**Background**

Workshops fed by overhead busbar trunking move their machines often. Their electricians need a busbar tap-off box with a fuse carrier. It plugs on an outlet of the trunking and feeds one three-phase machine. The maker moulds plastics and stamps strip.

**Goals**

- Feed 50 A continuously at 400 V, three phases, neutral and earth, at 40 °C, on a supply of 10 kA prospective fault current.
- Take three 14 × 51 fuses to IEC 60269-2, with end stops 52 to 53.5 mm apart.
- Each fuse is dead at both ends before a hand can reach it. A 12 mm finger touches nothing live while fuses are changed.
- The load cannot be switched on unless the box is locked to the trunking, nor the box removed while it is on.
- Neutral and earth are never switched. Earth makes at least 2 mm before the phases.
- Opening needs a tool, then at most 60 N from one hand. Shut, it withstands a 100 N pull.

**Constraints**

- 20,000 a year.
- Trunking: earthed steel casing, 97 mm wide and 39 mm deep. Four 2 × 13 mm bars stand on edge at 20 mm pitch, 13 mm below its face. The backs of its edge seams lie 20.5 ± 0.5 mm below the face.
- Outlet: a probe midway between L2 and L3, 17 mm to one side of the contact line, opens the shutter. Bare casing for earthing lies 20 mm to the other side. Any seal must surround a field of 65 × 78 mm.
- At most 240 mm along the trunking, 150 mm across it and 105 mm out from its face. At most 1.2 kg with fuses.
- IP55 when mounted and shut.
- Cable 19 to 29 mm in diameter, cores to 35 mm², or an M40 gland.
- The presses take strip up to 3 mm thick. Assembly is by hand at benches, without soldering or welding.

## Design

**What the brief loads**

Three cases govern: 50 A all day in a sealed box, a hand inside while the trunking is live, and a box hanging from thin casing edges. I hold current density to 3.5 A/mm² in the phases and the neutral. Below, x runs along the trunking from the handle end.

**1. The cover is the disconnector**

A separate three-pole switch is about 70 mm long. Beside the fuses it makes a 209 mm box 279 mm long, over the 240 allowed. Fixed fuse clips under a plain lid fit, but leave the supply caps live. So the fuses ride in a hinged cover, between two rows of copper blades that enter jaws in the base. Opening the cover breaks each phase twice.

The blades reach 5 mm past the jaws' pinch line. The supply row stands 168 mm from the hinge and the load row 104 mm; the handle stands 203 mm from it. Contact ends after 5 × 203/168 = 6 mm of handle lift on the supply side and 10 mm on the load side. Both are less than a finger's thickness.

**2. One straight lane for each pole**

Fuses laid across the trunking would need links that cross each other. Laid along it, each phase keeps the bars' 20 mm pitch from plug to terminal, between moulded barriers. The neutral has its own lane and one unbroken link.

Links are 10 × 2.5 mm copper. The tightest section is at a screw hole: 50/((10 − 3.9) × 2.5) = 3.3 A/mm². Blades of 10 × 2 mm carry 2.5, the two legs of a fuse clip 2.8, and those of a jaw 2.2 A/mm².

**3. Blades that arrive on an arc**

A hinged blade drifts along its jaw as it enters, so the jaws are 14 mm long for a 10 mm blade. The load jaws are also set 2 mm towards the handle, the side from which the blades come in. Jaws are copper-chromium-zirconium, which conducts well, and separate stainless springs add force. I estimate 22 N a side. At a friction of 0.2, opening takes 3 × 2 × 22 × 0.2 × (168 + 104)/203 = 35 N at the handle.

**4. Earth first, from the casing**

There is no earth bar. Earthing through the hooks would connect after the phases, since hooks turn only once the box is seated. Instead a bronze leaf reaches through the floor and meets the casing 9.5 mm before the box seats. The plug contacts meet their bars 6.8 mm before it seats, so earth leads by 2.7 mm. A pointed nose, 6 mm longer than the contact shrouds, opens the shutter.

**5. Sprung hooks on an uncertain seam**

A rigid hook must clear the deepest seam. On the shallowest it would leave 1 mm of play and give back 1.0 of the outlet gasket's 1.4 mm squeeze. So each hook is drawn up by a coil spring of 2 mm wire, 10 mm mean diameter and four active coils: 79,000 × 2⁴/(8 × 10³ × 4) = 39.5 N/mm. On a nominal seam it is pressed 4.5 mm, which gives about 180 N. The seam's tolerance makes that 160 to 200 N. At the deep limit the knob just lands on the base and becomes a rigid stop.

The legs reach 5 mm behind the casing's edges, and their shafts clear its sides by 0.4 mm.

**6. Ears that check the hooks**

Caps on the cover fit over the hook knobs. Ribs inside them stand 9.8 mm apart. A locked knob shows them its 8.8 mm flats and passes; turned out, it is 13 mm wide and holds the cover open. Up to about 16° of turn the cover still shuts, with the leg still some 4 mm behind the seam. Shut, the caps hide the knobs.

**7. A plastic housing, sealed twice**

Base and cover have about 74,000 mm² of skin. In 1 mm steel that weighs 580 g, and in 2.5 mm polycarbonate 220 g. Steel would take the box to about 1.4 kg and need insulating linings. I choose flame-retardant polycarbonate (PC V0). Inner parts that hold hot copper are glass-filled nylon (PA6-GF30 V0).

Both gaskets are 4 mm foam. The base's rim presses the cover gasket by 1.2 mm (30 percent). Pads 1.6 mm high limit the squeeze of the outlet gasket to 1.4 mm (35 percent).

**8. Keeping fingers out and cores in**

Slotted shields stay over the jaws; their slots are 3.4 mm wide. Rising-cage terminals open to 10 × 10 mm under the links' tongues. A core enters through a mouth about 11 mm wide, and the key through a 5.2 mm hole. The end wall has a 40.3 mm hole for a grommet or an M40 gland. A bar clamps cables of 19 to 29 mm.

**9. One captive screw**

A shoulder screw behind the handle holds the cover shut. It floats 5 mm and its tip enters the insert by 4.5 mm, so the cover closes in one stroke before the screw is turned. Its shoulder seats on a brass insert, which spares the plastic lug from being crushed.

**Making, at 20,000 a year**

- Base and cover: injection moulded, 2.5 mm general walls, 1° outer draft. Slides form the hinge holes, and in the base also the handle end and cable entry.
- Contact block, carrier, shields, clamp, hooks, knobs: injection moulded in straight pull, with drafted barriers.
- Links and blades: stamped copper, silvered; the earth link is tinned.
- Jaws, jaw springs, clips, plug and earth contacts: stamped and formed from spring strip, with holes clear of the bends.
- Terminals: sawn brass bar, drilled, broached, tapped and nickel plated.
- Gaskets and label: cut on steel-rule dies, the label after its warning is printed.
- Hinge pins and lock screw: cold headed. Hook springs: coiled, with zinc flake.
- Bought: fuses, grommet, inserts, rivets, E-clip, nuts, washers and the other screws.

**Assembly**

1. Rivet contacts and jaw springs to their links; slide on the terminals.
2. Fit outlet gasket, grommet and inserts to the base, then the earth link with its leaf.
3. Screw in the contact block, the links, both shields and the cable clamp.
4. Push the hooks up their guides; add springs, knobs and screws.
5. Bolt each fuse clip to its blade, metal to metal, and screw the blades to the carrier.
6. Fit gasket, label, carrier, lock screw and E-clip to the cover.
7. Align the hinge knuckles and press in the two pins.
8. Test continuity, earth sequence and insulation, and pack the fitting instructions with the box. The fitter clips in the fuses.

**Check against the brief**

- 50 A, 400 V, 40 °C: to be tested. Peak density is 3.3 A/mm², but the box has no vents. The rise from its 18 W of losses, and the fuses' derating for it, must be worked out first.
- 10 kA fault: to be tested with the fuses.
- Fuse stops: met, 52.5 mm.
- Fuses dead before reach: met as the cover opens, within 10 mm of handle lift; not met with the hinge uppermost (see below).
- 12 mm finger: to be tested. Every opening is narrower than 12 mm, but a tapered fingertip may enter the terminal mouths. If it reaches metal, they must be made deeper.
- Interlock both ways: met. Ribs and knobs overlap by 12.8 mm, which is 12.8 × 203/160 = 16 mm of handle lift; the blades part by 10 mm.
- Neutral and earth unswitched: met.
- Earth lead: met, 2.7 mm when pushed on square; a tilted approach is to be tested. With L1 first, 0.7 mm in 30, or 1.3°, brings it down to 2 mm. Unless the outlet guides the shrouds closer than that, the leaf must reach further.
- Outlet: nose 17 mm and leaf about 20 mm from the contact line, met. The gasket's opening is exactly 65 × 78 mm and must grow by its cutting tolerance.
- Tool to open: met, a screwdriver for the lock screw's 1 mm slot. 60 N opening force: to be tested, estimate 35 N.
- 100 N pull when shut: to be tested. It puts about 25 MPa in the lock screw's thinnest neck.
- Seam ± 0.5 mm: met, with no spring travel left at the deep limit.
- Size: met, 209 × 131 mm, standing 91 mm out.
- Mass: met, 1,055 g with fuses.
- IP55: to be tested.
- Cable and gland: met. The bar closes to 17 mm, and at 29 mm its screws still hold by 16 mm. A gland thread longer than 10 mm means leaving off the clamp bar.
- Cores to 35 mm²: to be tested. They fit the terminals, but the largest must bend tightly.
- Strip to 3 mm, no soldering or welding: met; the thickest strip is 2.5 mm.

These weak spots remain open. So far only the fitting instructions and a warning still to be put on the label are meant to guard against them:

- The hooks sit close to the plug, so the cable end lifts at roughly 50 N outward: (360 × 43)/192 = 81 N, less the push of foam and earth leaf. A long drop cable needs its own support, which the fitting instructions call for. The buyer must say whether that will do; if not, this end needs a hold-down.
- The cover has no stay, and the small hinges cannot bear a stop. It swings on until the handle rests on the trunking. Mounted hinge uppermost, it can drop and make the fuses live under a hand; the same instructions forbid that position. A stay anchored clear of the hinges has to be designed in.
- The disconnector is for opening off load. Nothing in the box keeps a hand from opening it at 50 A, so the cover's label is to warn: "Switch the machine off before opening." That print isn't in the model yet. Release also waits for a pilot contact that breaks first and drops the machine's contactor, or for the buyer's answer on off-load use.

design.py (build123d, millimetres) builds the pieces and their assembly, and ends with product, the parts list, where each made piece names the folder of its shop programs. Its other words: bodies: what moves as one, the first standing still; joins: how the copies of a body hold; joints: a tree, each at 0 in the pose drawn; after: joints that move first; holds_by: the pair that keeps a setting, or hand, or load; stops: copies that meet at the end of a range; springs: their two ends; order: each copy with the way it comes from, and how far; show: about six seconds of the product at work; stands: false if it is held, hung or bolted down; mounted: what a wall, door or bench holds; comes_out: pulls right out; bends: pressed aside as the other moves; part_of: the larger machine; yearly: how many are made in a year; spec: the ratings, loads, sizes and flows of such a product; tools: tool points with their payload. Part 1 of 2:

FILE: design.py
"""Fused plug-in tap-off box for busbar trunking: 400 V, 50 A, 3L+N+PE, three 14 x 51 fuses in the cover."""
from math import atan2, cos, degrees, radians, sin, sqrt, tan

from build123d import *


# Base: x from handle to hinge, y across, z up from the floor, whose pads lie on the trunking
LENGTH, WIDTH, CORNER, SEAM = 180, 94, 4.5, 54
WALL, RIB, DRAFT, RIB_DRAFT = 2.5, 2, 1, 0.6
FLANGE_OUT, FLANGE_T = 4.5, 3
TONGUE_OUT, TONGUE_W = 0.9, 2.4
FOOT_OUT, FOOT_W, FOOT_TOP, FOOT_T, STAND = 12, 83, 5, 2.5, 1.6
FOOT_PADS = [(-41.5, -37), (-18.5, -14), (-10, -1.5), (2.5, 11.5), (15.5, 29.5), (33.5, 38), (40, 41.5)]
FAR_PADS, FAR_PAD = [(149, -35), (149, 35)], 8
SPINE_OUT, SPINE_W, SPINE_R = 10, 9, 4
SPINE_CORE = 4.5

# Cover
RIM_OUT, RIM_TOP, SKIRT = 5.5, 62, 2.2
LID_X, LID_W, LID_TOP = (7, 178), 93.5, 73
RAMP_X, RAISED_TOP = (39, 77), 80
HANDLE_X, HANDLE_T, HANDLE_R, HANDLE_Z = -14, 3.4, 7, 63
HANDLE_RISE = [(-RIM_OUT - 0.5, SEAM), (HANDLE_X + HANDLE_T + 1, HANDLE_Z)]
LABEL_X, LABEL, LABEL_PAD, LABEL_T = 110.5, (50, 66), 1.5, 0.2
PANEL_X, PANEL = 31, (13, 73)
EAR_ROOT, EAR_R, EAR_TIP, EAR_TOP = 25, 8.5, 65.5, 76
EAR_T = 1.4
GASKET_IN, GASKET_W, GASKET_T, SQUEEZE, GROOVE = 2, 3.5, 4, 0.3, 1

# Cover lock: a captive M3 shoulder screw behind the handle, which seats on an insert in the spine
KEEPER_L, KEEPER_TOP, LUG_Z, LUG_TOP = 8.2, 60.5, 67, 70
LOCK_X = KEEPER_L / 2 - SPINE_OUT
LOCK_HEAD, LOCK_SLOT, LOCK_D, LOCK_M, LOCK_THREAD = (7, 2.4), (1, 1.2), 4, 3, 4.5
LOCK_FLOAT, LOCK_RELIEF, E_CLIP = 5, (2.3, 0.8), (3.2, 7, 0.6)
LOCK, LOCK_SHANK, E_CLIP_Z = [(LOCK_X, 0)], LUG_TOP - KEEPER_TOP, LUG_Z - LOCK_FLOAT - E_CLIP[2]

# Hinges
HINGE_X, HINGE_Y, HINGE_Z = 191, 38, 62
KNUCKLE_R, KNUCKLE_W, KNUCKLE_GAP = 4, 3.8, 0.3
PIN_D, PIN_L = 3, 12
PIN_TIGHT, PIN_FREE = PIN_D - 0.02, PIN_D + 0.2  # the pin's knurl stands 0.1 proud and bites into the base
OPEN, FOLDED = 110, 230  # open for service; folded back until the rim meets the cheeks

# Trunking 39 x 97: four bars of 2 x 13 stand on edge at half its depth, and the steel casing is the earth
BUS_EDGE, EDGE_DEPTH = 13, 20.5  # from the casing's face to the bars, and to the back of its edge seams

# Hooks, which catch behind those seams
HOOK_X, HOOK_Y, HOOK_R = 31, 56, 7
GUIDE_ROOT, HOOD = 17, 12
LEG_L, LEG_W, LEG_T = 12.5, 8, 7.5
DRAW, LIFT = 1, 0.5  # the seam draws a hook out against its spring; after LIFT more, the knob lands on the base
NECK = STAND + EDGE_DEPTH - DRAW - HOOD
SHAFT_D, STEM_D, SHAFT_FLATS, LEAD_IN, PLAY = 9.4, 7.7, 5.6, 1.9, 0.25
COIL_D, COIL_WIRE, COIL_L, COIL_FREE, WELL_D = 12, 2, 17, 20.5, 12.6  # 180 N a hook on the trunking
KNOB_D, KNOB_FLATS, KNOB_H, KNOB_FOOT, KNOB_SOCKET = 13, 8.8, 16, 1.5, 8
KNOB_Z = SEAM + DRAW + LIFT
COIL_Z = KNOB_Z - COIL_L
HOOKS = [(HOOK_X, HOOK_Y), (HOOK_X, -HOOK_Y)]

# Poles L1, L2, L3 and N; the plug stands close to the hooks
PITCH = 20
LANES = [(i - 1.5) * PITCH for i in range(4)]
PHASES, NEUTRAL = LANES[:3], LANES[3]
BAR_W, BAR_T, LINK_T, LINK_R, LINK_CORNER, CONTACT_W = 10, 2, 2.5, 2, 1, 14
PLUG_X, PLUG_DEPTH, SHROUD_L, NOSE_X, NOSE_W, NOSE_L = 46, 19, 25, 29, 11, 31
PLUG_WINDOW, OUTLET_X, OUTLET = (CONTACT_W + 1.5, 13.5), 54, (72, 85)
PLUGS = [(PLUG_X, y) for y in LANES]

# Fuses 14 x 51 to IEC 60269-2, and their carrier
FUSE_D, FUSE_L, CAP_L, FUSE_STOPS = 14.3, 51, 13.5, 52.5
FUSE_X, CLIP_OFF, BLADE_OFF, BLADE_SIDE = 55, 17.5, 32, 7.5
CARRIER_Z, CARRIER, BARRIER_H, BARRIER_T = 64, (82, 84), 21, 1.5
CLIP_W, CLIP_H, STOP_W, STOP_R = 11, 11.5, 5, 2.5
BLADE_L, BLADE_R, BEVEL, BEVEL_LAND = 35, 1.6, 15, 1
BLADE_FOOT = BLADE_R + BAR_T + 1 + BAR_W
FUSE_Y = [y + BLADE_SIDE for y in PHASES]
CLIP_Z = CARRIER_Z - BAR_T
CLIPS = [(FUSE_X + s * CLIP_OFF, y) for s in (-1, 1) for y in FUSE_Y]
BLADE_SCREW_SIDE, BLADE_SCREW_L, NUT_FLATS, CONE_T = 8.5, 8, 5.5, 0.6
BLADE_SCREWS = [(FUSE_X + s * BLADE_OFF, y + BLADE_SCREW_SIDE) for s in (-1, 1) for y in PHASES]
CARRIER_SCREWS = [(x, y) for x in (21, 51) for y in (-37.5, 37.5)]

# Contact block, links and terminals
SUPPLY_X, LOAD_X = FUSE_X - BLADE_OFF, FUSE_X + BLADE_OFF
LOAD_JAW_X = LOAD_X - (CONTACT_W - BAR_W) / 2
JAWS = [(x, y) for x in (SUPPLY_X, LOAD_JAW_X) for y in PHASES]
BLOCK_X, BLOCK_W, BLOCK_Z, SHIELD_Z = (4.5, 127), 83, 11, (38, 49.5)
CELL_X = (14, 65.5, 119)  # end wall, dividing wall and open end of the lanes
BLOCK_SCREWS = [(x, s * y) for x, y in ((9, 36), (123, PITCH)) for s in (-1, 1)]
LINK_SCREW_X, SHIELD_SCREW_X, LINK_Z, LINK_END = (34.5, 57.5, 73.5), (57.5, 115.7), 16.5, 5.5
TERMINAL_X, TERMINAL, TUNNEL, TUNNEL_Z, MOUTH = 106, (12, 14, 25), (10.4, 12.5), 3.5, 11
TERMINAL_M, TERMINAL_SCREW_L, KEY_HOLE = 8, 20, 5.2
BLOCK_TOP = BLOCK_Z + RIB
TUNNEL_TOP = TUNNEL_Z + TUNNEL[1]
STEP_X = TERMINAL_X - TERMINAL[0] / 2 - 1
LINK_SCREWS = [(x, y) for x in LINK_SCREW_X for y in PHASES] + [(x, NEUTRAL) for x in (LINK_SCREW_X[0], LOAD_JAW_X)]
SHIELD_SCREWS = [[(x, -PITCH), (x, PITCH)] for x in SHIELD_SCREW_X]
SHIELD_STEP = [(STEP_X - 0.8, 0), (STEP_X - 0.2, SHIELD_Z[1] - SHIELD_Z[0])]

# Earth: a leaf that meets the casing's face 2.7 before the poles meet their bars, and a terminal above the other cores
EARTH_X, EARTH_Z, EARTH_TERMINAL_Y, EARTH_TERMINAL_Z, EARTH_SCREW_Y = 132, 6, 33.7, 29, 13
LEAF_T, LEAF_R, LEAF_ROOT, LEAF_TAPER, LEAF_KNEE, LEAF_SLOPE, LEAF_LIP, LEAF_TRAVEL = 1.2, 4, 16, 40, 45, 40, 5.2, 9.5
LEAF_WINDOW = (58.8, 85.5)
EARTH_SCREWS = [(EARTH_X, -EARTH_SCREW_Y), (EARTH_X, EARTH_SCREW_Y)]

# Cable entry for cables of 19 to 29: gland hole M40, with room for a gland and its locknut in place of grommet and clamp
ENTRY_D, ENTRY_Z, CABLE_D, SADDLE_Z = 40.3, 28, 29, 16
ENTRY_X = LENGTH - (SEAM - ENTRY_Z) * tan(radians(DRAFT))
CLAMP_X, CLAMP_Y, CLAMP_Z, CLAMP_W, CLAMP_T, CLAMP_H = 162, 25, 34, 14, 4, 12
CLAMP_SCREWS = [(CLAMP_X, -CLAMP_Y), (CLAMP_X, CLAMP_Y)]

# Bosses and holes
BOSS_D, PILOT, CLEAR, PILOT_L = 7, 2.8, 3.9, 8.5  # screws 3.5
SMALL_PILOT, SMALL_CLEAR, KNOB_SCREW_L = 2.4, 3.4, 13  # screws 2.9 and M3
RIVET_HOLE, RIVET_PITCH, INSERT_D, INSERT_L = 2.6, 6.5, 4, 5
RIVET_PAIR = (-RIVET_PITCH / 2, RIVET_PITCH / 2)

UP = (Align.CENTER, Align.CENTER, Align.MIN)
DOWN = (Align.CENTER, Align.CENTER, Align.MAX)
MIDDLE = [(0, 0)]
CUT = Mode.SUBTRACT


def lean(height, draft=RIB_DRAFT):
    return height * tan(radians(draft))


def tangent(start, end, step):
    """Heading and length of the straight between two bends with these centres, whose radii differ by step."""
    dx, dz = end[0] - start[0], end[1] - start[1]
    length = sqrt(dx**2 + dz**2 - step**2)
    return degrees(atan2(dz, dx) - atan2(step, length)), length


def fork(t, width, web, root, neck, gap, reach, flare=30, lip=2):
    """A U of strip that narrows to gap at the height reach. Each bend: angle, inner radius, the straight after it."""
    angle, length = tangent((web / 2, t + root), (gap / 2 + t + neck, reach), -(root + neck + t))
    return dict(t=t, width=width, web=web, bends=[(angle, root, length), (90 - flare - angle, neck, lip)])


def clasp(t, width, web, root, radius, height, wrap=10, flare=30):
    """A U of strip that wraps a round cap at this height."""
    angle, length = tangent((web / 2, t + root), (0, height), radius - root)
    return dict(t=t, width=width, web=web, bends=[(angle, root, length), (90 + wrap - angle, radius, 0.9), (-wrap - flare, root, 1.4)])


# Contact strips: a clip stands GRIP a side closer than the fuse cap; jaws, which are greased, and their springs are bent so many degrees further than they sit
GRIP, CONTACT_T, JAW_H, SPRING_T = 0.3, 0.8, 15, 0.5
JAW_PRELOAD, SPRING_PRELOAD = 0.5, 5.5
JAW = fork(CONTACT_T, CONTACT_W, web=6.4, root=1, neck=3, gap=BAR_T, reach=JAW_H)
JAW_SPRING = fork(SPRING_T, CONTACT_W, web=BAR_W, root=2, neck=2, gap=BAR_T + 2 * CONTACT_T, reach=JAW_H + LINK_T + SPRING_T, flare=35, lip=1)
PLUG_CONTACT = fork(1.5, CONTACT_W, web=6, root=3, neck=3, gap=0.6, reach=LINK_Z + PLUG_DEPTH, lip=2.5)
FUSE_CLIP = clasp(CONTACT_T, CLIP_W, web=7, root=1.6, radius=FUSE_D / 2 - GRIP, height=CLIP_H)


def level(z):
    return Plane.XY.offset(z)


def oblong(x0, x1, width, radius):
    with BuildSketch() as outline:
        with Locations(((x0 + x1) / 2, 0)):
            RectangleRounded(x1 - x0, width, radius)
    return outline.sketch


def plan(out):
    """The outline of the tub at the seam, grown by out."""
    return oblong(-out, LENGTH + out, WIDTH + 2 * out, CORNER + out)


def outlet(out):
    """The outline of the outlet gasket, grown by out."""
    return oblong(OUTLET_X - OUTLET[0] / 2 - out, OUTLET_X + OUTLET[0] / 2 + out, OUTLET[1] + 2 * out, CORNER + out)


def lobes(root_y, root_w, tip_y, radius):
    """A tapered, round-nosed outline on each side of the box, at the hooks."""
    heading, length = tangent((root_w / 2, root_y), (0, tip_y - radius), radius)
    with BuildSketch() as outline:
        with BuildLine():
            right = PolarLine((HOOK_X + root_w / 2, root_y), length, heading)
            left = PolarLine((HOOK_X - root_w / 2, root_y), length, 180 - heading)
            ThreePointArc(right @ 1, (HOOK_X, tip_y), left @ 1)
            Line(left @ 0, right @ 0)
        make_face()
        mirror(about=Plane.XZ)
    return outline.sketch


def drafted(outline, z0, z1, draft=DRAFT, edge=0):
    """An outline at z0 that narrows towards z1, where its edge may be rounded."""
    with BuildPart() as part:
        with BuildSketch(level(z0)):
            add(outline)
        extrude(amount=abs(z1 - z0), taper=draft)
        if edge:
            fillet(part.edges().group_by(Axis.Z)[-1], edge)
        if z1 < z0:
            mirror(about=level(z0), mode=Mode.REPLACE)
    return part.part


def posts(places, size, z0, z1, draft=RIB_DRAFT):
    """Bosses, ribs, holes and cores: round (a diameter) or square (length, width), narrowing from z0 to z1."""
    with BuildSketch() as outline:
        with Locations(*places):
            Rectangle(*size) if isinstance(size, tuple) else Circle(size / 2)
    return drafted(outline.sketch, z0, z1, draft)


def across(*points, width=2 * WIDTH):
    """A profile in x and z, drawn across the box."""
    with BuildPart() as part:
        with BuildSketch(Plane.XZ):
            Polygon(*points, align=None)
        extrude(amount=width / 2, both=True)
    return part.part


def plug_cells(z):
    """Walls that shut each plug contact in; those of the block stand on those of the base."""
    span = LINK_SCREW_X[1] - LINK_SCREW_X[0]
    return posts([(PLUG_X, 0)], (span + RIB, 4 * PITCH + RIB), z, EARTH_Z) - posts(PLUGS, (span - RIB, PITCH - RIB), EARTH_Z, z)


def tub_room():
    return drafted(plan(-WALL), SEAM, WALL, edge=0.6)


def base_knuckles():
    """The two cheeks of a hinge."""
    start, foot = LENGTH - 1, KNUCKLE_R + 0.2
    cheeks = [(HINGE_X, s * (KNUCKLE_W + KNUCKLE_GAP)) for s in (-1, 1)]
    with BuildPart() as part:
        for end in (SEAM + 20, SEAM - 20):
            add(posts(cheeks, (40, KNUCKLE_W), SEAM, end))
        with BuildSketch(Plane.XZ):
            with BuildLine():
                sides = Polyline((HINGE_X - KNUCKLE_R, HINGE_Z), (HINGE_X - foot, SEAM), (start, SEAM), (start, SEAM - 16),
                                 (HINGE_X + KNUCKLE_R, SEAM - FLANGE_T), (HINGE_X + foot, SEAM), (HINGE_X + KNUCKLE_R, HINGE_Z))
                ThreePointArc(sides @ 0, (HINGE_X, HINGE_Z + KNUCKLE_R), sides @ 1)
            make_face()
            with Locations((HINGE_X, HINGE_Z)):
                Circle(PIN_TIGHT / 2, mode=CUT)
        extrude(amount=PIN_L, both=True, mode=Mode.INTERSECT)
    return part.part


def shrouds():
    # Sleeves round the plug contacts, chamfered to find the outlet and slotted for the bars
    with BuildPart() as part:
        add(posts(PLUGS, (PLUG_WINDOW[0] + 2 * RIB, PLUG_WINDOW[1] + 2 * RIB), 0, -SHROUD_L))
        chamfer(part.edges().group_by(Axis.Z)[0], 1.2)
        add(posts(PLUGS, (2 * PITCH, BAR_T + 1.5), -SHROUD_L, 1.5 - STAND - BUS_EDGE), mode=CUT)
        add(posts(PLUGS, (2 * PITCH, BAR_T + 4.5), -SHROUD_L, 3 - SHROUD_L, 30), mode=CUT)
    return part.part


def nose():
    # A pointed cross that leads into the outlet, trips its shutter and passes between the bars L2 and L3
    with BuildPart() as part:
        for size in ((NOSE_W, WALL), (WALL, NOSE_W)):
            add(posts(MIDDLE, size, 0, -NOSE_L))
        add(turned((0, 0), (NOSE_W + 4, 0), (RIB, -NOSE_L), (0, -NOSE_L)), mode=Mode.INTERSECT)
    return part.part


def earth_guide():
    # Ribs on the side wall that keep the earth terminal from turning with the key, and a lip before its mouth
    wall, mouth, side, top = 1.5 - WIDTH / 2, TERMINAL[0] / 2 - EARTH_TERMINAL_Y, TERMINAL[1] / 2 + 1.4, SEAM - 4
    with BuildPart() as part:
        for x, reach in ((EARTH_X - side, 9), (EARTH_X + side, mouth + RIB - wall)):
            add(posts([(x, wall + reach / 2)], (3, reach), WALL, top))
        add(posts([(EARTH_X + side - 1, mouth + WALL / 2)], (5, WALL), WALL, top))
    return part.part


def make_base():
    guide_r = HOOK_R + lean(SEAM + HOOD)
    with BuildPart() as base:
        # Tub, flange, hinges, and the tongue that presses into the cover gasket
        add(drafted(plan(0), SEAM, 0, edge=1.5))
        gap = posts([(LENGTH, 0)], (3 * FLANGE_OUT, CABLE_D), SEAM - FLANGE_T, SEAM)  # for a gland's hexagon
        add(drafted(plan(FLANGE_OUT), SEAM, SEAM - FLANGE_T, edge=1) - gap)
        add(drafted(plan(TONGUE_OUT), SEAM, RIM_TOP - WALL - GASKET_T * (1 - SQUEEZE)))
        add(drafted(plan(TONGUE_OUT - TONGUE_W), RIM_TOP - WALL, SEAM), mode=CUT)
        with Locations((0, -HINGE_Y), (0, HINGE_Y)):
            add(base_knuckles())
        # Hook guides; their outer halves run on as hoods, whose edges stop the hooks
        add(drafted(lobes(WIDTH / 2 - 2, GUIDE_ROOT, HOOK_Y + guide_r, guide_r), SEAM, -HOOD, RIB_DRAFT))
        add(posts([(HOOK_X, 0)], (2 * GUIDE_ROOT, 2 * (HOOK_Y + lean(HOOD))), -HOOD, 0), mode=CUT)
        add(posts([(HOOK_X, 0)], (3, 2 * EAR_TIP), -HOOD, 3 - HOOD), mode=CUT)
        add(posts(HOOKS, SHAFT_D + PLAY, -HOOD, SEAM), mode=CUT)
        # Wells for the hooks' springs, and the guides' cores
        add(posts(HOOKS, WELL_D, SEAM, COIL_Z), mode=CUT)
        add(drafted(lobes(WIDTH / 2 - 0.5, GUIDE_ROOT - 5.5, HOOK_Y + 1, 2.5), 0, COIL_Z - 4, RIB_DRAFT), mode=CUT)
        add(posts([(HOOK_X, s * (WIDTH / 2 + 0.8)) for s in (-1, 1)], (GUIDE_ROOT - 5, 3), 0, SEAM - FLANGE_T), mode=CUT)
        # Foot flange on its pads
        add(posts([(1 - FOOT_OUT / 2, 0)], (FOOT_OUT + 2, FOOT_W), FOOT_TOP, -STAND))
        add(across((-FOOT_OUT, FOOT_TOP), (-FOOT_OUT, FOOT_TOP - lean(FOOT_OUT, DRAFT)), (0, FOOT_TOP)), mode=CUT)
        for (_, y0), (y1, y2) in zip(FOOT_PADS, FOOT_PADS[1:]):
            add(posts([(-FOOT_OUT / 2, (y0 + y1) / 2)], (FOOT_OUT + 1.5, y1 - y0), -STAND, FOOT_TOP - FOOT_T), mode=CUT)
            if y2 - y1 > 3 * RIB:
                add(posts([(1 - FOOT_OUT / 2, (y1 + y2) / 2)], (FOOT_OUT - RIB, y2 - y1 - 2 * RIB), -STAND, FOOT_TOP - FOOT_T), mode=CUT)
        add(posts(FAR_PADS + EARTH_SCREWS, FAR_PAD, 0, -STAND))
        # Rounded spine
        spine, back = oblong(-SPINE_OUT, SPINE_W, SPINE_W, SPINE_R), KEEPER_L - SPINE_OUT
        add(drafted(spine, SEAM, FOOT_TOP - 1))
        add(drafted(oblong(WALL - SPINE_OUT, -0.5, SPINE_CORE, RIB), -STAND, SEAM - FLANGE_T, RIB_DRAFT), mode=CUT)
        add(drafted(spine, SEAM, KEEPER_TOP, RIB_DRAFT) & posts([(back - SPINE_OUT, 0)], (2 * SPINE_OUT, 2 * SPINE_W), SEAM, LUG_Z))
        add(posts(LOCK, INSERT_D, KEEPER_TOP, KEEPER_TOP - INSERT_L - 1, 0), mode=CUT)
        add(tub_room(), mode=CUT)
        # The plug, the earth leaf's window and the gasket's groove
        add(shrouds())
        add(posts(PLUGS, PLUG_WINDOW, -SHROUD_L, WALL), mode=CUT)
        add(plug_cells(WALL))
        with Locations((NOSE_X, 0)):
            add(nose())
        add(drafted(oblong(*LEAF_WINDOW, BAR_W + 1.5, 0.5), 0, WALL), mode=CUT)
        with BuildSketch():
            add(outlet(PLAY))
            add(outlet(-GASKET_W - PLAY), mode=CUT)
        extrude(amount=GROOVE, mode=CUT)
        # Bosses for block and earth link, the earth terminal's guide, the cable's saddle and entry
        add(posts(BLOCK_SCREWS, BOSS_D, WALL, BLOCK_Z))
        add(posts(BLOCK_SCREWS, PILOT, BLOCK_Z, BLOCK_Z - PILOT_L, 0), mode=CUT)
        add(posts(EARTH_SCREWS, 2 * INSERT_D, WALL, EARTH_Z))
        add(posts(EARTH_SCREWS, INSERT_D, EARTH_Z, EARTH_Z - INSERT_L - 1, 0), mode=CUT)
        add(earth_guide())
        add(posts([(CLAMP_X, 0)], (RIB, 2 * CLAMP_Y), WALL, ENTRY_Z - 5))
        with Locations((CLAMP_X, 0, SADDLE_Z + CABLE_D / 2)):
            Cylinder(CABLE_D / 2, 2 * RIB, rotation=(0, 90, 0), mode=CUT)
        add(posts(CLAMP_SCREWS, BOSS_D + 2, WALL, CLAMP_Z))
        add(posts(CLAMP_SCREWS, PILOT + 0.6, CLAMP_Z, WALL), mode=CUT)
        with Locations((LENGTH - WALL / 2, 0, ENTRY_Z)):
            Cylinder(ENTRY_D / 2, 2 * WALL, rotation=(0, 90, 0), mode=CUT)
    return base.part


def roof(down, end_x):
    """All that lies under the lid's top, lowered by down; the ramp climbs as far as end_x."""
    top = LID_TOP + (RAISED_TOP - LID_TOP) * (RAMP_X[1] - end_x) / (RAMP_X[1] - RAMP_X[0]) - down
    return across((HANDLE_X - 5, SEAM - 1), (HINGE_X, SEAM - 1), (HINGE_X, LID_TOP - down), (RAMP_X[1], LID_TOP - down), (end_x, top), (HANDLE_X - 5, top))


def handle_loop():
    """The opening of the handle, which runs on over the raised part of the lid."""
    outline = oblong(HANDLE_X + HANDLE_T, RAMP_X[1], LID_W - 2 * HANDLE_T, HANDLE_R - HANDLE_T + 0.5)
    return drafted(outline, RAISED_TOP + 12, SEAM, RIB_DRAFT)


def lid():
    """The raised lid and the handle, whose sides are flush."""
    with BuildPart() as part:
        with BuildSketch(level(SEAM)) as outline:
            with Locations(((HANDLE_X + LID_X[1]) / 2, 0)):
                Rectangle(LID_X[1] - HANDLE_X, LID_W)
            fillet(outline.vertices().group_by(Axis.X)[0], HANDLE_R)
            fillet(outline.vertices().group_by(Axis.X)[-1], 3)
        extrude(amount=40, taper=DRAFT)
        add(roof(0, HANDLE_X), mode=Mode.INTERSECT)
        fillet([e for f in part.faces().filter_by(lambda f: f.normal_at().Z > 0.9) for e in f.edges() if abs(e.center().X - RAMP_X[1]) > 1], 1)
        add(handle_loop() - drafted(oblong(LID_X[0], LENGTH, 2 * WIDTH, CORNER), SEAM, RAISED_TOP, edge=2), mode=CUT)
        add(posts(LOCK, (KEEPER_L + 1 + 2 * WALL, SPINE_W + 1 + 2 * WALL), SEAM, LUG_TOP))  # the lock's lug, a bridge from rim to handle
        add(across((HANDLE_X - 1, SEAM), *HANDLE_RISE, (HANDLE_X - 1, HANDLE_Z)), mode=CUT)
    return part.part


def cover_knuckle():
    """An arm from the rim to the eye."""
    rim, low = LENGTH + RIM_OUT, HINGE_Z - KNUCKLE_R
    with BuildPart() as part:
        add(posts([(HINGE_X, 0)], (40, KNUCKLE_W), SEAM, SEAM + 20))
        with BuildSketch(Plane.XZ):
            Polygon((LENGTH, SEAM), (rim, SEAM), (rim + 0.5, low), (HINGE_X, low), (HINGE_X, HINGE_Z + 3), (rim - 2, HINGE_Z + 3), (LENGTH, RIM_TOP), align=None)
            with Locations((HINGE_X, HINGE_Z)):
                Circle(KNUCKLE_R)
                Circle(PIN_FREE / 2, mode=CUT)
        extrude(amount=PIN_L, both=True, mode=Mode.INTERSECT)
    return part.part


def lock_room():
    # Room in the cover for the keeper and the screw
    room = posts(LOCK, (KEEPER_L + 0.8, SPINE_W + 1), SEAM, LUG_Z)
    return room + posts(LOCK, LOCK_D + 0.6, LUG_Z, LUG_TOP)


def make_cover():
    slot = KNOB_FLATS + 1
    with BuildPart() as cover:
        add(drafted(plan(RIM_OUT), SEAM, RIM_TOP, edge=1.5))
        add(lid())
        add(drafted(lobes(WIDTH / 2 - 4, EAR_ROOT, EAR_TIP, EAR_R), SEAM, EAR_TOP, edge=2.5))
        with Locations((0, -HINGE_Y), (0, HINGE_Y)):
            add(cover_knuckle())
        # Label pad and the sunk name panel
        add(posts([(LABEL_X, 0)], (LABEL[0] + 3, LABEL[1] + 3), LID_TOP, LID_TOP + LABEL_PAD, 5))
        add(posts([(LABEL_X, 0)], (LABEL[0] + 0.5, LABEL[1] + 0.5), LID_TOP + LABEL_PAD, LID_TOP + LABEL_PAD - LABEL_T, 0), mode=CUT)
        add(posts([(PANEL_X, 0)], PANEL, RAISED_TOP, RAISED_TOP - 0.4, 0), mode=CUT)
        # Inside: the gasket's rebate, the lid's room, and in each ear a slot that passes a knob only when it is locked
        add(drafted(plan(RIM_OUT - SKIRT), SEAM, RIM_TOP - WALL, edge=0.8), mode=CUT)
        add(drafted(oblong(LID_X[0] + WALL, LID_X[1] - WALL, LID_W - 2 * WALL, 1.5), SEAM + 1, RAISED_TOP) & roof(WALL, RAMP_X[0]), mode=CUT)
        add(posts([(LABEL_X, 0)], (LABEL[0] - 1, LABEL[1] - 1), LID_TOP - WALL, LID_TOP - WALL + 1, 30), mode=CUT)
        add(posts([(HOOK_X, 0)], (EAR_ROOT - 5, WIDTH - 2 * GASKET_IN), SEAM, EAR_TOP - 1), mode=CUT)
        ribs = posts([(x + s * (slot / 2 + 2), y) for x, y in HOOKS for s in (-1, 1)], (4, 4), EAR_TOP, KNOB_Z + KNOB_FOOT + 0.7)
        add(drafted(lobes(WIDTH / 2 + 1.7, EAR_ROOT - 6, EAR_TIP - EAR_T, EAR_R - EAR_T), SEAM, EAR_TOP - WALL) - ribs, mode=CUT)
        # Bosses for the carrier
        add(posts(CARRIER_SCREWS, BOSS_D + 0.3, RAISED_TOP, CARRIER_Z + RIB) & roof(1, RAMP_X[0]))
        add(posts(CARRIER_SCREWS, PILOT, CARRIER_Z + RIB, RAISED_TOP) & roof(WALL, RAMP_X[0]), mode=CUT)
        add(lock_room(), mode=CUT)
    return cover.part


def make_hook():
    """The leg points to -y; the shoulder at z = 0 bears on the end of the hood."""
    foot, widest, top = -NECK - LEG_T, -NECK - LEAD_IN, HOOD + KNOB_Z + KNOB_SOCKET
    with BuildPart() as hook:
        with BuildSketch(mode=Mode.PRIVATE) as leg:
            Polygon((-LEG_W / 2, -LEG_L), (LEG_W / 2, -LEG_L), (HOOK_R - 0.3, -1.5), (0.3 - HOOK_R, -1.5), align=None)
            fillet(leg.vertices().group_by(Axis.Y)[0], 1.5)
        for z in (-NECK, foot):
            add(drafted(leg.sketch, widest, z, RIB_DRAFT))
        # The leg's leading edge is a ramp that draws the box on to the trunking
        add(across((1.5, -NECK), (-HOOK_R, -NECK), (-HOOK_R, widest + 0.2), (-LEG_W / 2, widest + 0.2)), mode=CUT)
        for z in (0, foot):
            add(posts(MIDDLE, 2 * (HOOK_R + lean(-widest)), widest, z))
        add(posts(MIDDLE, SHAFT_D, 0, HOOD + COIL_Z - PLAY))
        add(posts(MIDDLE, STEM_D, HOOD + COIL_Z - PLAY, top))
        # A quarter collar that swings between the hood's edges
        with BuildSketch():
            Circle(HOOK_R)
            Rectangle(HOOK_R, HOOK_R, align=Align.MAX, mode=Mode.INTERSECT)
        extrude(amount=HOOD - PLAY, taper=RIB_DRAFT)
        # Flats for the knob, cores, and the screw's pilot
        add(posts([(s * (SHAFT_FLATS / 2 + 2), 0) for s in (-1, 1)], (4, SHAFT_D), top, top - KNOB_SOCKET), mode=CUT)
        add(posts(MIDDLE, 2 * (HOOK_R - WALL), foot, -3), mode=CUT)
        add(posts([(0, (RIB - LEG_L - HOOK_R) / 2)], (LEG_W - 2 * RIB, LEG_L - RIB - HOOK_R), foot, -NECK - 3.5), mode=CUT)
        add(posts(MIDDLE, SHAFT_D - 2 * RIB, -3, top - KNOB_SCREW_L - RIB), mode=CUT)
        add(posts(MIDDLE, SMALL_PILOT, top, top - KNOB_SCREW_L), mode=CUT)
    return hook.part


def make_hook_spring():
    # A compression spring under each knob, which draws the hook in and brakes it
    return make_ring(COIL_D - 2 * COIL_WIRE, COIL_D, 0, COIL_L)


def make_knob():
    # Keyed on the hook's flats; its own flats take a 9 mm spanner and pass the ribs in the cover's ear
    with BuildPart() as knob:
        with BuildSketch():
            Circle(KNOB_D / 2)
            Rectangle(KNOB_FLATS, KNOB_D + 1, mode=Mode.INTERSECT)
        extrude(amount=KNOB_H, taper=RIB_DRAFT)
        add(posts(MIDDLE, KNOB_D + 1, 0, KNOB_FOOT))
        with BuildSketch():
            Circle((STEM_D + PLAY) / 2 - lean(COIL_L))
            Rectangle(SHAFT_FLATS + PLAY, KNOB_D, mode=Mode.INTERSECT)
        extrude(amount=KNOB_SOCKET, taper=RIB_DRAFT, mode=CUT)
        add(posts(MIDDLE, 6, KNOB_H, KNOB_SOCKET + RIB), mode=CUT)
        Hole(SMALL_CLEAR / 2)
    return knob.part


def cell(x0, x1, mouth, floor):
    """The room of one pole, between barriers."""
    return drafted(oblong(x0 + BARRIER_T / 2, x1 - BARRIER_T / 2, PITCH - BARRIER_T, 1.2), mouth, floor, RIB_DRAFT, edge=0.6)


def lane_ribs():
    """Ribs on both sides of a lane: two guide the terminal, one holds it in, and the last keeps a finger out."""
    beside, before = PITCH - TERMINAL[1] - PLAY, PITCH - MOUTH
    face = TERMINAL_X + TERMINAL[0] / 2
    with BuildPart() as ribs:
        for x, size in ((TERMINAL_X - 4, (RIB, beside)), (face, (3, beside)), (face + PLAY + RIB / 2, (RIB, before)), (CELL_X[2], (2 * RIB, before))):
            add(posts([(x, -PITCH / 2), (x, PITCH / 2)], size, BLOCK_TOP, SHIELD_Z[1]))
    return ribs.part


def make_contact_block():
    # Carries the links and keeps the poles apart
    start, middle, end = CELL_X
    with BuildPart() as block:
        add(drafted(oblong(BLOCK_X[0], end + 1, BLOCK_W, 2), BLOCK_Z, BLOCK_TOP))
        add(drafted(oblong(middle, BLOCK_X[1], 2 * PITCH + BOSS_D + 2, 3), BLOCK_Z, BLOCK_TOP))
        add(drafted(oblong(start - RIB / 2, end, 4 * PITCH + RIB, 1), BLOCK_TOP, SHIELD_Z[1], RIB_DRAFT))
        # A cell for each jaw, and a lane for the neutral
        for x0, x1, lanes in ((start, middle, PHASES), (middle, BLOCK_X[1], PHASES), (start, BLOCK_X[1], [NEUTRAL])):
            with Locations(*[(0, y) for y in lanes]):
                add(cell(x0, x1, SHIELD_Z[1], BLOCK_TOP) - lane_ribs(), mode=CUT)
        # A step down under the fuses, walls round the plug contacts, rests under the load jaws
        add(posts(MIDDLE, (2 * STEP_X, WIDTH), SHIELD_Z[1], SHIELD_Z[0]), mode=CUT)
        add(plug_cells(BLOCK_Z))
        add(posts([(LOAD_JAW_X + CONTACT_W / 2, y) for y in PHASES], (WALL, BAR_W - RIB), BLOCK_TOP, LINK_Z - SPRING_T))
        # Blind bosses for the links, cored posts for the shields
        add(posts(LINK_SCREWS, BOSS_D, BLOCK_TOP, LINK_Z))
        add(posts(LINK_SCREWS, BOSS_D, BLOCK_Z, LINK_Z - PILOT_L - RIB))
        add(posts(LINK_SCREWS, PILOT, LINK_Z, LINK_Z - PILOT_L, 0), mode=CUT)
        for places, top in zip(SHIELD_SCREWS, SHIELD_Z):
            for z in (top, EARTH_Z):
                add(posts(places, BOSS_D + 0.5, BLOCK_Z, z))
            add(posts(places, PILOT, top, top - PILOT_L, 0), mode=CUT)
            add(posts(places, CLEAR, EARTH_Z, top - PILOT_L - RIB), mode=CUT)
        # Fixing holes, windows for the plug contacts
        add(posts(BLOCK_SCREWS, CLEAR, BLOCK_Z, BLOCK_TOP, 0), mode=CUT)
        add(posts(PLUGS, (CONTACT_W + 0.6, 15.8), BLOCK_TOP, BLOCK_Z), mode=CUT)
    return block.part


def make_shield(side):
    # The slotted plate over the supply jaws (side 0), or over the load jaws, stepping up over the terminals (side 1)
    start, end = ((CELL_X[0] - RIB, CELL_X[1] + RIB), (CELL_X[1] + RIB + 0.4, CELL_X[2] + 1.5))[side]
    slots, mouth = [((SUPPLY_X, LOAD_X)[side] - 1.5, y) for y in PHASES], RIB + WALL
    (foot, _), (knee, rise) = SHIELD_STEP
    with BuildPart() as shield:
        add(drafted(oblong(start, end, BLOCK_W, 1), 0, rise + RIB))
        add(across((0, 0), *SHIELD_STEP, (LENGTH, rise), (LENGTH, rise + RIB), (knee - RIB, rise + RIB), (foot - RIB, RIB), (0, RIB)), mode=Mode.INTERSECT)
        # Funnels for the blades stand on collars, which keep a finger off the jaws
        add(posts(slots, (BAR_W + 8.5, BAR_T + 6), 0, mouth))
        add(posts(slots, (BAR_W + 6, BAR_T + 2.6), mouth, mouth - RIB, 20), mode=CUT)
        add(posts(slots, (BAR_W + 4.8, BAR_T + 1.4), 0, mouth), mode=CUT)
        add(posts(SHIELD_SCREWS[side], CLEAR, 0, rise + RIB, 0), mode=CUT)
        if side:
            # Key holes, narrower than the terminal screws that they keep in, and baffles over the lanes' mouths
            keys = [(TERMINAL_X, y) for y in LANES]
            add(posts(keys, KEY_HOLE + 2 * RIB, rise, rise + mouth))
            add(posts(keys, KEY_HOLE, rise + mouth, rise), mode=CUT)
            add(posts([(CELL_X[2] - RIB / 2, y) for y in LANES], (RIB, MOUTH - PLAY), rise, BLOCK_TOP + TUNNEL_TOP - SHIELD_Z[0]))
    return shield.part


def make_fuse_carrier():
    # Carries clips and blades in the cover
    start, end = FUSE_X - CARRIER[0] / 2, FUSE_X + CARRIER[0] / 2
    with BuildPart() as carrier:
        add(drafted(oblong(start, end, CARRIER[1], 3), 0, RIB))
        add(posts([(FUSE_X, FUSE_Y[1])], (CARRIER[0] - 1, 3 * PITCH + RIB), 0, -BARRIER_H))
        with Locations(*[(0, y) for y in FUSE_Y]):
            add(cell(start - WALL, end + WALL, -BARRIER_H, 0), mode=CUT)
        # A notch for the fingers, between the caps
        add(across((FUSE_X - 9, -BARRIER_H), (FUSE_X + 9, -BARRIER_H), (FUSE_X + 6, -8), (FUSE_X - 6, -8)), mode=CUT)
        # Ribs that keep the blades' feet from turning on their screws
        feet = [(FUSE_X + s * (CLIP_OFF + BLADE_OFF) / 2, y + BLADE_FOOT + (BARRIER_T + PLAY - BAR_T) / 2) for s in (-1, 1) for y in PHASES]
        add(posts(feet, (BLADE_OFF - CLIP_OFF + BAR_W, BARRIER_T), 0, -BARRIER_T))
        # Bosses for the blades, and pockets for the clips' nuts
        add(posts(BLADE_SCREWS, BOSS_D, RIB, BLADE_SCREW_L - BAR_T))
        add(posts(BLADE_SCREWS, SMALL_PILOT, 0, BLADE_SCREW_L, 0), mode=CUT)
        with BuildSketch():
            with Locations(*CLIPS):
                RegularPolygon(NUT_FLATS / 2 + PLAY, 6, major_radius=False)
        extrude(amount=RIB, mode=CUT)
        add(posts(CARRIER_SCREWS, CLEAR, 0, RIB, 0), mode=CUT)
    return carrier.part


def make_cable_clamp():
    # A channel with a hollowed rib that bites the cable's sheath
    with BuildPart() as clamp:
        add(posts(MIDDLE, (WALL, CABLE_D), 0, -4))
        with Locations((0, 0, -CABLE_D / 2 - 1)):
            Cylinder(CABLE_D / 2, 2 * WALL, rotation=(0, 90, 0), mode=CUT)
        add(drafted(oblong(-CLAMP_W / 2, CLAMP_W / 2, 2 * CLAMP_Y + 11, 1.5), 0, CLAMP_H, edge=0.6))
        add(posts(MIDDLE, (CLAMP_W - 2 * WALL, WIDTH), CLAMP_H, CLAMP_T), mode=CUT)
        add(posts([(0, -CLAMP_Y), (0, CLAMP_Y)], 4.5, 0, CLAMP_T, 0), mode=CUT)
    return clamp.part


def make_cover_gasket():
    # Self-adhesive foam under the cover's rim
    with BuildPart() as gasket:
        with BuildSketch():
            add(plan(GASKET_W - GASKET_IN))
            add(plan(-GASKET_IN), mode=CUT)
        extrude(amount=GASKET_T)
    return gasket.part


def make_outlet_gasket():
    # Self-adhesive foam round the shrouds; the pads limit its squeeze
    with BuildPart() as gasket:
        with BuildSketch():
            add(outlet(0))
            add(outlet(-GASKET_W), mode=CUT)
        extrude(amount=GASKET_T)
    return gasket.part


def make_label():
    with BuildPart() as label:
        with BuildSketch():
            RectangleRounded(*LABEL, 1)
        extrude(amount=LABEL_T)
    return label.part


def make_contact(t, width, web, bends, hole=RIVET_HOLE, places=RIVET_PAIR):
    # A U of bent strip that stands on its web
    with BuildPart() as contact:
        with BuildLine(Plane.XZ):
            run = Line((0, t / 2), (web / 2, t / 2))
            for angle, radius, length in bends:
                heading = run % 1
                chord = heading.rotate(Axis.Y, -angle / 2) * (2 * radius + t) * sin(radians(abs(angle) / 2))
                bend = TangentArc(run @ 1, run @ 1 + chord, tangent=heading)
                run = Line(bend @ 1, bend @ 1 + bend % 1 * length)
        with BuildSketch(Plane.YZ):
            Rectangle(width, t, align=(Align.CENTER, Align.MIN))
        sweep()
        mirror(about=Plane.YZ)
        with Locations(*[(0, y) for y in places]):
            Cylinder(hole / 2, t, align=UP, mode=CUT)
    return contact.part


def make_fuse_clip():
    # Holder 14 x 51, with an end stop towards +y
    stop = FUSE_STOPS / 2 - CLIP_OFF + CONTACT_T / 2
    with BuildPart() as clip:
        add(make_contact(**FUSE_CLIP, hole=SMALL_CLEAR, places=[0]))
        with BuildLine(Plane.YZ):
            FilletPolyline((CLIP_W / 2, CONTACT_T / 2), (stop, CONTACT_T / 2), (stop, CLIP_H + 1), radius=STOP_R + CONTACT_T / 2)
        with BuildSketch(Plane.XZ.offset(-CLIP_W / 2)):
            Rectangle(STOP_W, CONTACT_T, align=(Align.CENTER, Align.MIN))
        sweep()
    return clip.part


def make_blade(hand):
    # The blade points along x; its foot stands at x = 0 and reaches to the clip on the side given by hand
    reach, bend = hand * (BLADE_OFF - CLIP_OFF), BLADE_R + BAR_T
    side = (BAR_T - BEVEL_LAND) / 2
    with BuildPart() as blade:
        with BuildLine(Plane.XZ):
            FilletPolyline((BLADE_L, BAR_T / 2), (BAR_T / 2, BAR_T / 2), (BAR_T / 2, bend + 3), radius=BLADE_R + BAR_T / 2)
        with BuildSketch(Plane.YZ.offset(BLADE_L)):
            Rectangle(BAR_W, BAR_T, align=(Align.CENTER, Align.MIN))
        sweep()
        with BuildSketch(Plane.YZ):
            with Locations((reach / 2, BLADE_FOOT - BAR_W / 2)):
                RectangleRounded(abs(reach) + BAR_W, BAR_W, 1)
            with Locations((reach, BAR_T / 2 + BLADE_SIDE), (0, BAR_T / 2 + BLADE_SCREW_SIDE)):
                Circle(SMALL_CLEAR / 2, mode=CUT)
        extrude(amount=BAR_T)
        for face, inward in ((0, side), (BAR_T, -side)):
            add(across((BLADE_L - side / tan(radians(BEVEL)), face), (BLADE_L, face), (BLADE_L, face + inward)), mode=CUT)
    return blade.part


def riser(start, terminal, floor, way):
    """The path of a link that rises behind a terminal and runs on under its roof."""
    x, z = terminal + way * (STEP_X - TERMINAL_X - LINK_T / 2), floor + TUNNEL_TOP - LINK_T
    return [(start, 0), (x, 0), (x, z), (terminal + way * TERMINAL[0] / 2, z)]


def leaf_path():
    """From the root to the knee, down to the nose that bears on the casing, and up into a lip."""
    slope = radians(LEAF_SLOPE)
    drop = EARTH_Z - LEAF_T + STAND + LEAF_TRAVEL + (LEAF_R + LEAF_T / 2) * (1 / cos(slope) - 1)
    tip = LEAF_KNEE + drop / tan(slope)
    return [(-BAR_W / 2, 0), (LEAF_KNEE, 0), (tip, -drop), (tip + LEAF_LIP * cos(slope), LEAF_LIP * sin(slope) - drop)]


# Links: path, places of contacts and of screws
SUPPLY_LINK = [(SUPPLY_X - CONTACT_W / 2, 0), (LINK_SCREW_X[1] + LINK_END, 0)], [SUPPLY_X, PLUG_X], LINK_SCREW_X[:2]
LOAD_LINK = riser(LINK_SCREW_X[2] - LINK_END, TERMINAL_X, BLOCK_TOP - LINK_Z, 1), [LOAD_JAW_X], LINK_SCREW_X[2:]
NEUTRAL_LINK = riser(LINK_SCREW_X[0] - LINK_END, TERMINAL_X, BLOCK_TOP - LINK_Z, 1), [PLUG_X], [LINK_SCREW_X[0], LOAD_JAW_X]
EARTH_LINK = riser(-EARTH_SCREW_Y - LINK_END, EARTH_TERMINAL_Y, EARTH_TERMINAL_Z - EARTH_Z, -1), [0], [-EARTH_SCREW_Y, EARTH_SCREW_Y]


def strip(path, width, t, radius):
    """Strip that starts flat on z = 0 and is bent along a path in x and z."""
    with BuildPart() as part:
        with BuildLine(Plane.XZ):
            middle = [(x, z + t / 2) for x, z in path]
            FilletPolyline(*middle, radius=radius + t / 2) if len(path) > 2 else Line(*middle)
        with BuildSketch(Plane.YZ.offset(path[0][0])):
            Rectangle(width, t, align=(Align.CENTER, Align.MIN))
        sweep()
    return part.part


def make_link(path, contacts, screws):
    with BuildPart() as link:
        add(strip(path, BAR_W, LINK_T, LINK_R))
        chamfer(link.edges().filter_by(Axis.Z).group_by(SortBy.LENGTH)[0], LINK_CORNER)
        for places, d in (([x + dx for x in contacts for dx in RIVET_PAIR], RIVET_HOLE), (screws, CLEAR)):
            with Locations(*[(x, 0) for x in places]):
                Cylinder(d / 2, LINK_T, align=UP, mode=CUT)
    return link.part


def leaf_outline(end):
    """Wide at the root, where it bends most."""
    half = [(-BAR_W / 2, LEAF_ROOT / 2), (BAR_W / 2, LEAF_ROOT / 2), (LEAF_TAPER, BAR_W / 2), (end, BAR_W / 2)]
    return [(x, -y) for x, y in half] + half[::-1]


def make_earth_contact():
    # A leaf, drawn free; the casing pushes its nose back by LEAF_TRAVEL, with 25 N
    with BuildPart() as leaf:
        add(strip(leaf_path(), LEAF_ROOT, LEAF_T, LEAF_R))
        with BuildSketch():
            Polygon(*leaf_outline(LENGTH), align=None)
            with Locations(*[(0, y) for y in RIVET_PAIR]):
                Circle(RIVET_HOLE / 2, mode=CUT)
        extrude(amount=SEAM, both=True, mode=Mode.INTERSECT)
    return leaf.part


def make_terminal():
    # A rising cage, drawn open, 10 x 10 for up to 35 mm2: the screw stands on the link and draws the conductor up against its underside
    with BuildPart() as terminal:
        Box(*TERMINAL, align=UP)
        with Locations((0, 0, TUNNEL_Z)):
            Box(TERMINAL[0], *TUNNEL, align=UP, mode=CUT)
            Cylinder(TERMINAL_M / 2, TERMINAL[2], align=UP, mode=CUT)
    return terminal.part


def turned(*points):
    """A round part, from its half section."""
    with BuildPart() as part:
        with BuildSketch(Plane.XZ):
            Polygon(*points, align=None)
        revolve(axis=Axis.Z)
    return part.part


def make_screw(head_d, head_h, *shank):
    """A pan head with a cross recess, on the half section of a shank."""
    with BuildPart() as screw:
        Cylinder(head_d / 2, head_h, align=UP)
        fillet(screw.edges().sort_by(Axis.Z)[-1], head_h / 2)
        with Locations((0, 0, head_h)):
            for turn in (0, 90):
                Box(head_d / 2, head_d / 8, head_h / 2, rotation=(0, 0, turn), align=DOWN, mode=CUT)
        add(turned((0, 0), *shank, (0, shank[-1][1])))
    return screw.part


def make_tapping_screw(d, length):
    return make_screw(1.9 * d, 0.83 * d, (d / 2, 0), (d / 2, 0.8 * d - length), (0.1 * d, -length))


def make_lock_screw():
    # Its shoulder seats on the insert, so that the lug bears only the gasket; an E-clip keeps it in the cover
    with BuildPart() as screw:
        Cylinder(LOCK_HEAD[0] / 2, LOCK_HEAD[1], align=UP)
        chamfer(screw.edges().sort_by(Axis.Z)[-1], 0.5)
        Cylinder(LOCK_D / 2, LOCK_SHANK, align=DOWN)
        Cylinder(LOCK_M / 2, LOCK_SHANK + LOCK_THREAD, align=DOWN)
        groove = E_CLIP_Z - LUG_TOP
        add(make_ring(E_CLIP[0], E_CLIP[1], groove, groove + E_CLIP[2] + 0.05), mode=CUT)
        add(make_ring(LOCK_RELIEF[0], LOCK_D, -LOCK_SHANK - LOCK_RELIEF[1], -LOCK_SHANK), mode=CUT)
        with Locations((0, 0, LOCK_HEAD[1])):
            Box(LOCK_HEAD[0] + 1, *LOCK_SLOT, align=DOWN, mode=CUT)
    return screw.part


def make_e_clip(groove, outside, t):
    with BuildPart() as clip:
        with BuildSketch():
            Circle(outside / 2)
            Circle(groove / 2, mode=CUT)
            Rectangle(outside, 0.85 * groove, align=(Align.MIN, Align.CENTER), mode=CUT)
        extrude(amount=t)
    return clip.part


def make_nut():
    with BuildPart() as nut:
        with BuildSketch():
            RegularPolygon(NUT_FLATS / 2, 6, major_radius=False)
            Circle(1.5, mode=CUT)
        extrude(amount=2.4)
    return nut.part


def make_terminal_screw():
    with BuildPart() as screw:
        Cylinder(TERMINAL_M / 2, TERMINAL_SCREW_L, align=DOWN)
        chamfer(screw.edges().sort_by(Axis.Z)[0], 0.6)
        with BuildSketch():
            RegularPolygon(2, 6, major_radius=False)
        extrude(amount=-4.5, mode=CUT)
    return screw.part


def make_rivet(grip):
    with BuildPart() as rivet:
        with BuildSketch(Plane.XZ):
            with BuildLine():
                Polyline((0, 1.5), (0, -grip / 2), (1.25, -grip / 2), (1.25, 0), (2.2, 0))
                RadiusArc((0, 1.5), (2.2, 0), 2.4)
            make_face()
        revolve(axis=Axis.Z)
        mirror(about=level(-grip / 2))
    return rivet.part


def make_ring(bore, outside, z0, z1):
    return turned((bore / 2, z0), (outside / 2, z0), (outside / 2, z1), (bore / 2, z1))


def make_pin(d, length):
    with BuildPart() as pin:
        Cylinder(d / 2, length, align=UP)
        chamfer(pin.edges().filter_by(GeomType.CIRCLE), d / 10)
    return pin.part


def make_fuse():
    with BuildPart() as fuse:
        Cylinder(FUSE_D / 2 - 0.4, FUSE_L)
        with Locations((0, 0, (FUSE_L - CAP_L) / 2), (0, 0, (CAP_L - FUSE_L) / 2)):
            Cylinder(FUSE_D / 2, CAP_L)
    return fuse.part


def make_grommet():
    """Its membrane is pierced for the cable; its lips pinch the wall, which lies between z = -WALL and 0."""
    r, pinch = ENTRY_D / 2, 0.3
    return turned((0, 1), (r - 3, 1), (r - 3, -WALL - 2), (r, -WALL - 2), (r + 1, pinch - WALL), (r, pinch - WALL), (r, -pinch), (r + 3, -pinch), (r + 2, 2), (0, 2))


POSE = Location((0, 0, EAR_TIP), (90, 0, 0))
FRONT, BACK, ALONG, UPWARD, DOWNWARD = [0, -1, 0], [0, 1, 0], [1, 0, 0], [0, 0, 1], [0, 0, -1]


def at(x=0, y=0, z=0, turn=(0, 0, 0)):
    return POSE * Location((x, y, z), turn)


def point(x, y, z):
    return list(at(x, y, z).position)

if __name__ == "__main__":
    STANDING, HANGING = (0, 0, 90), (180, 0, 90)
    JAW_GRIP, PLUG_GRIP = CONTACT_T + LINK_T + SPRING_T, LINK_T + PLUG_CONTACT["t"]
    terminals = [at(TERMINAL_X, y, BLOCK_TOP) for y in LANES] + [at(EARTH_X, -EARTH_TERMINAL_Y, EARTH_TERMINAL_Z, STANDING)]
    screw, m3 = make_tapping_screw(3.5, 9.5), make_screw(5.6, 2.4, (1.5, 0), (1.5, -8))
    insert = make_ring(3, INSERT_D, -INSERT_L, 0)
    assembly = Compound(children=[
        at() * make_base(),  # Base-1
        at() * make_cover(),  # Cover-1
        at(LABEL_X, 0, LID_TOP + LABEL_PAD - LABEL_T) * make_label(),  # Label-1
        at(z=RIM_TOP - WALL - GASKET_T) * make_cover_gasket(),  # Cover gasket-1
        at(z=GROOVE - GASKET_T) * make_outlet_gasket(),  # Outlet gasket-1
        *[at(HINGE_X, s * (HINGE_Y + PIN_L / 2), HINGE_Z, (s * 90, 0, 0)) * make_pin(PIN_D, PIN_L) for s in (1, -1)],  # Hinge pin
        at(LOCK_X, 0, KEEPER_TOP) * insert,  # Base insert-1
        *[at(x, y, EARTH_Z) * insert for x, y in EARTH_SCREWS],  # Insert
        at(LOCK_X, 0, LUG_TOP) * make_lock_screw(),  # Lock screw-1
        at(LOCK_X, 0, E_CLIP_Z) * make_e_clip(*E_CLIP),  # E-clip-1
        *[at(x, y, -HOOD, (0, 0, 0 if y > 0 else 180)) * make_hook() for x, y in HOOKS],  # Hook
        *[at(x, y, KNOB_Z) * make_knob() for x, y in HOOKS],  # Hook knob
        *[at(x, y, COIL_Z) * make_hook_spring() for x, y in HOOKS],  # Hook spring
        *[at(x, y, KNOB_Z + KNOB_SOCKET + RIB) * make_tapping_screw(2.9, KNOB_SCREW_L) for x, y in HOOKS],  # Knob screw
        at() * make_contact_block(),  # Contact block-1
        *[at(x, y, BLOCK_TOP) * screw for x, y in BLOCK_SCREWS],  # Block screw
        *[at(0, y, LINK_Z) * make_link(*SUPPLY_LINK) for y in PHASES],  # Supply link
        *[at(0, y, LINK_Z) * make_link(*LOAD_LINK) for y in PHASES],  # Load link
        at(0, NEUTRAL, LINK_Z) * make_link(*NEUTRAL_LINK),  # Neutral link-1
        at(EARTH_X, 0, EARTH_Z, (0, 0, -90)) * make_link(*EARTH_LINK),  # Earth link-1
        *[at(x, y, LINK_Z + LINK_T) * screw for x, y in LINK_SCREWS],  # Link screw
        *[at(x, y, LINK_Z + LINK_T, STANDING) * make_contact(**JAW) for x, y in JAWS],  # Contact jaw
        *[at(x, y, LINK_Z - SPRING_T, STANDING) * make_contact(**JAW_SPRING) for x, y in JAWS],  # Jaw spring
        *[at(x + dx, y, LINK_Z + LINK_T + CONTACT_T) * make_rivet(JAW_GRIP) for x, y in JAWS for dx in RIVET_PAIR],  # Jaw rivet
        *[at(x, y, LINK_Z, HANGING) * make_contact(**PLUG_CONTACT) for x, y in PLUGS],  # Plug contact
        *[at(x + dx, y, LINK_Z + LINK_T) * make_rivet(PLUG_GRIP) for x, y in PLUGS for dx in RIVET_PAIR],  # Plug rivet
        at(EARTH_X, 0, EARTH_Z - LEAF_T, (0, 0, 180)) * make_earth_contact(),  # Earth contact-1
        *[at(EARTH_X, y, EARTH_Z + LINK_T) * make_rivet(LINK_T + LEAF_T) for y in RIVET_PAIR],  # Earth rivet
        *[place * make_terminal() for place in terminals],  # Terminal
        *[place * Pos(0, 0, TUNNEL_TOP + TERMINAL_SCREW_L) * make_terminal_screw() for place in terminals],  # Terminal screw
        at(z=SHIELD_Z[0]) * make_shield(0),  # Supply shield-1
        at(z=SHIELD_Z[0]) * make_shield(1),  # Load shield-1
        *[at(x, y, z + RIB) * screw for places, z in zip(SHIELD_SCREWS, SHIELD_Z) for x, y in places],  # Shield screw
        at(ENTRY_X, 0, ENTRY_Z, (0, 90 + DRAFT, 0)) * make_grommet(),  # Grommet-1
        at(CLAMP_X, 0, CLAMP_Z) * make_cable_clamp(),  # Cable clamp-1
        *[at(x, y, CLAMP_Z + CLAMP_T) * make_tapping_screw(4.2, 32) for x, y in CLAMP_SCREWS],  # Clamp screw
        at(z=CARRIER_Z) * make_fuse_carrier(),  # Fuse carrier-1
        *[at(x, y, CARRIER_Z, HANGING) * screw for x, y in CARRIER_SCREWS],  # Carrier screw
        *[at(SUPPLY_X, y - BAR_T / 2, CARRIER_Z, (-90, 0, 90)) * make_blade(-1) for y in PHASES],  # Supply blade
        *[at(LOAD_X, y - BAR_T / 2, CARRIER_Z, (-90, 0, 90)) * make_blade(1) for y in PHASES],  # Load blade
        *[at(x, y, CLIP_Z, (180, 0, 90 if x < FUSE_X else -90)) * make_fuse_clip() for x, y in CLIPS],  # Fuse clip
        *[at(x, y, CLIP_Z - CONTACT_T, HANGING) * make_ring(3.2, 7, 0, CONE_T) for x, y in CLIPS],  # Conical washer
        *[at(x, y, CLIP_Z - CONTACT_T - CONE_T, HANGING) * m3 for x, y in CLIPS],  # Clip screw
        *[at(x, y, CARRIER_Z) * make_nut() for x, y in CLIPS],  # Clip nut
        *[at(x, y, CLIP_Z, HANGING) * make_tapping_screw(2.9, BLADE_SCREW_L) for x, y in BLADE_SCREWS],  # Blade screw
        *[at(x, y, EARTH_Z + LINK_T) * make_ring(3.2, 7, 0, 0.5) for x, y in EARTH_SCREWS],  # Spring washer
        *[at(x, y, EARTH_Z + LINK_T + 0.5) * m3 for x, y in EARTH_SCREWS],  # Link holding screw
        *[at(FUSE_X, y, CLIP_Z - CLIP_H, (0, 90, 0)) * make_fuse() for y in FUSE_Y],  # Fuse
    ])


def copies(name, last):
    return [f"{name}-{i}" for i in range(1, last + 1)]
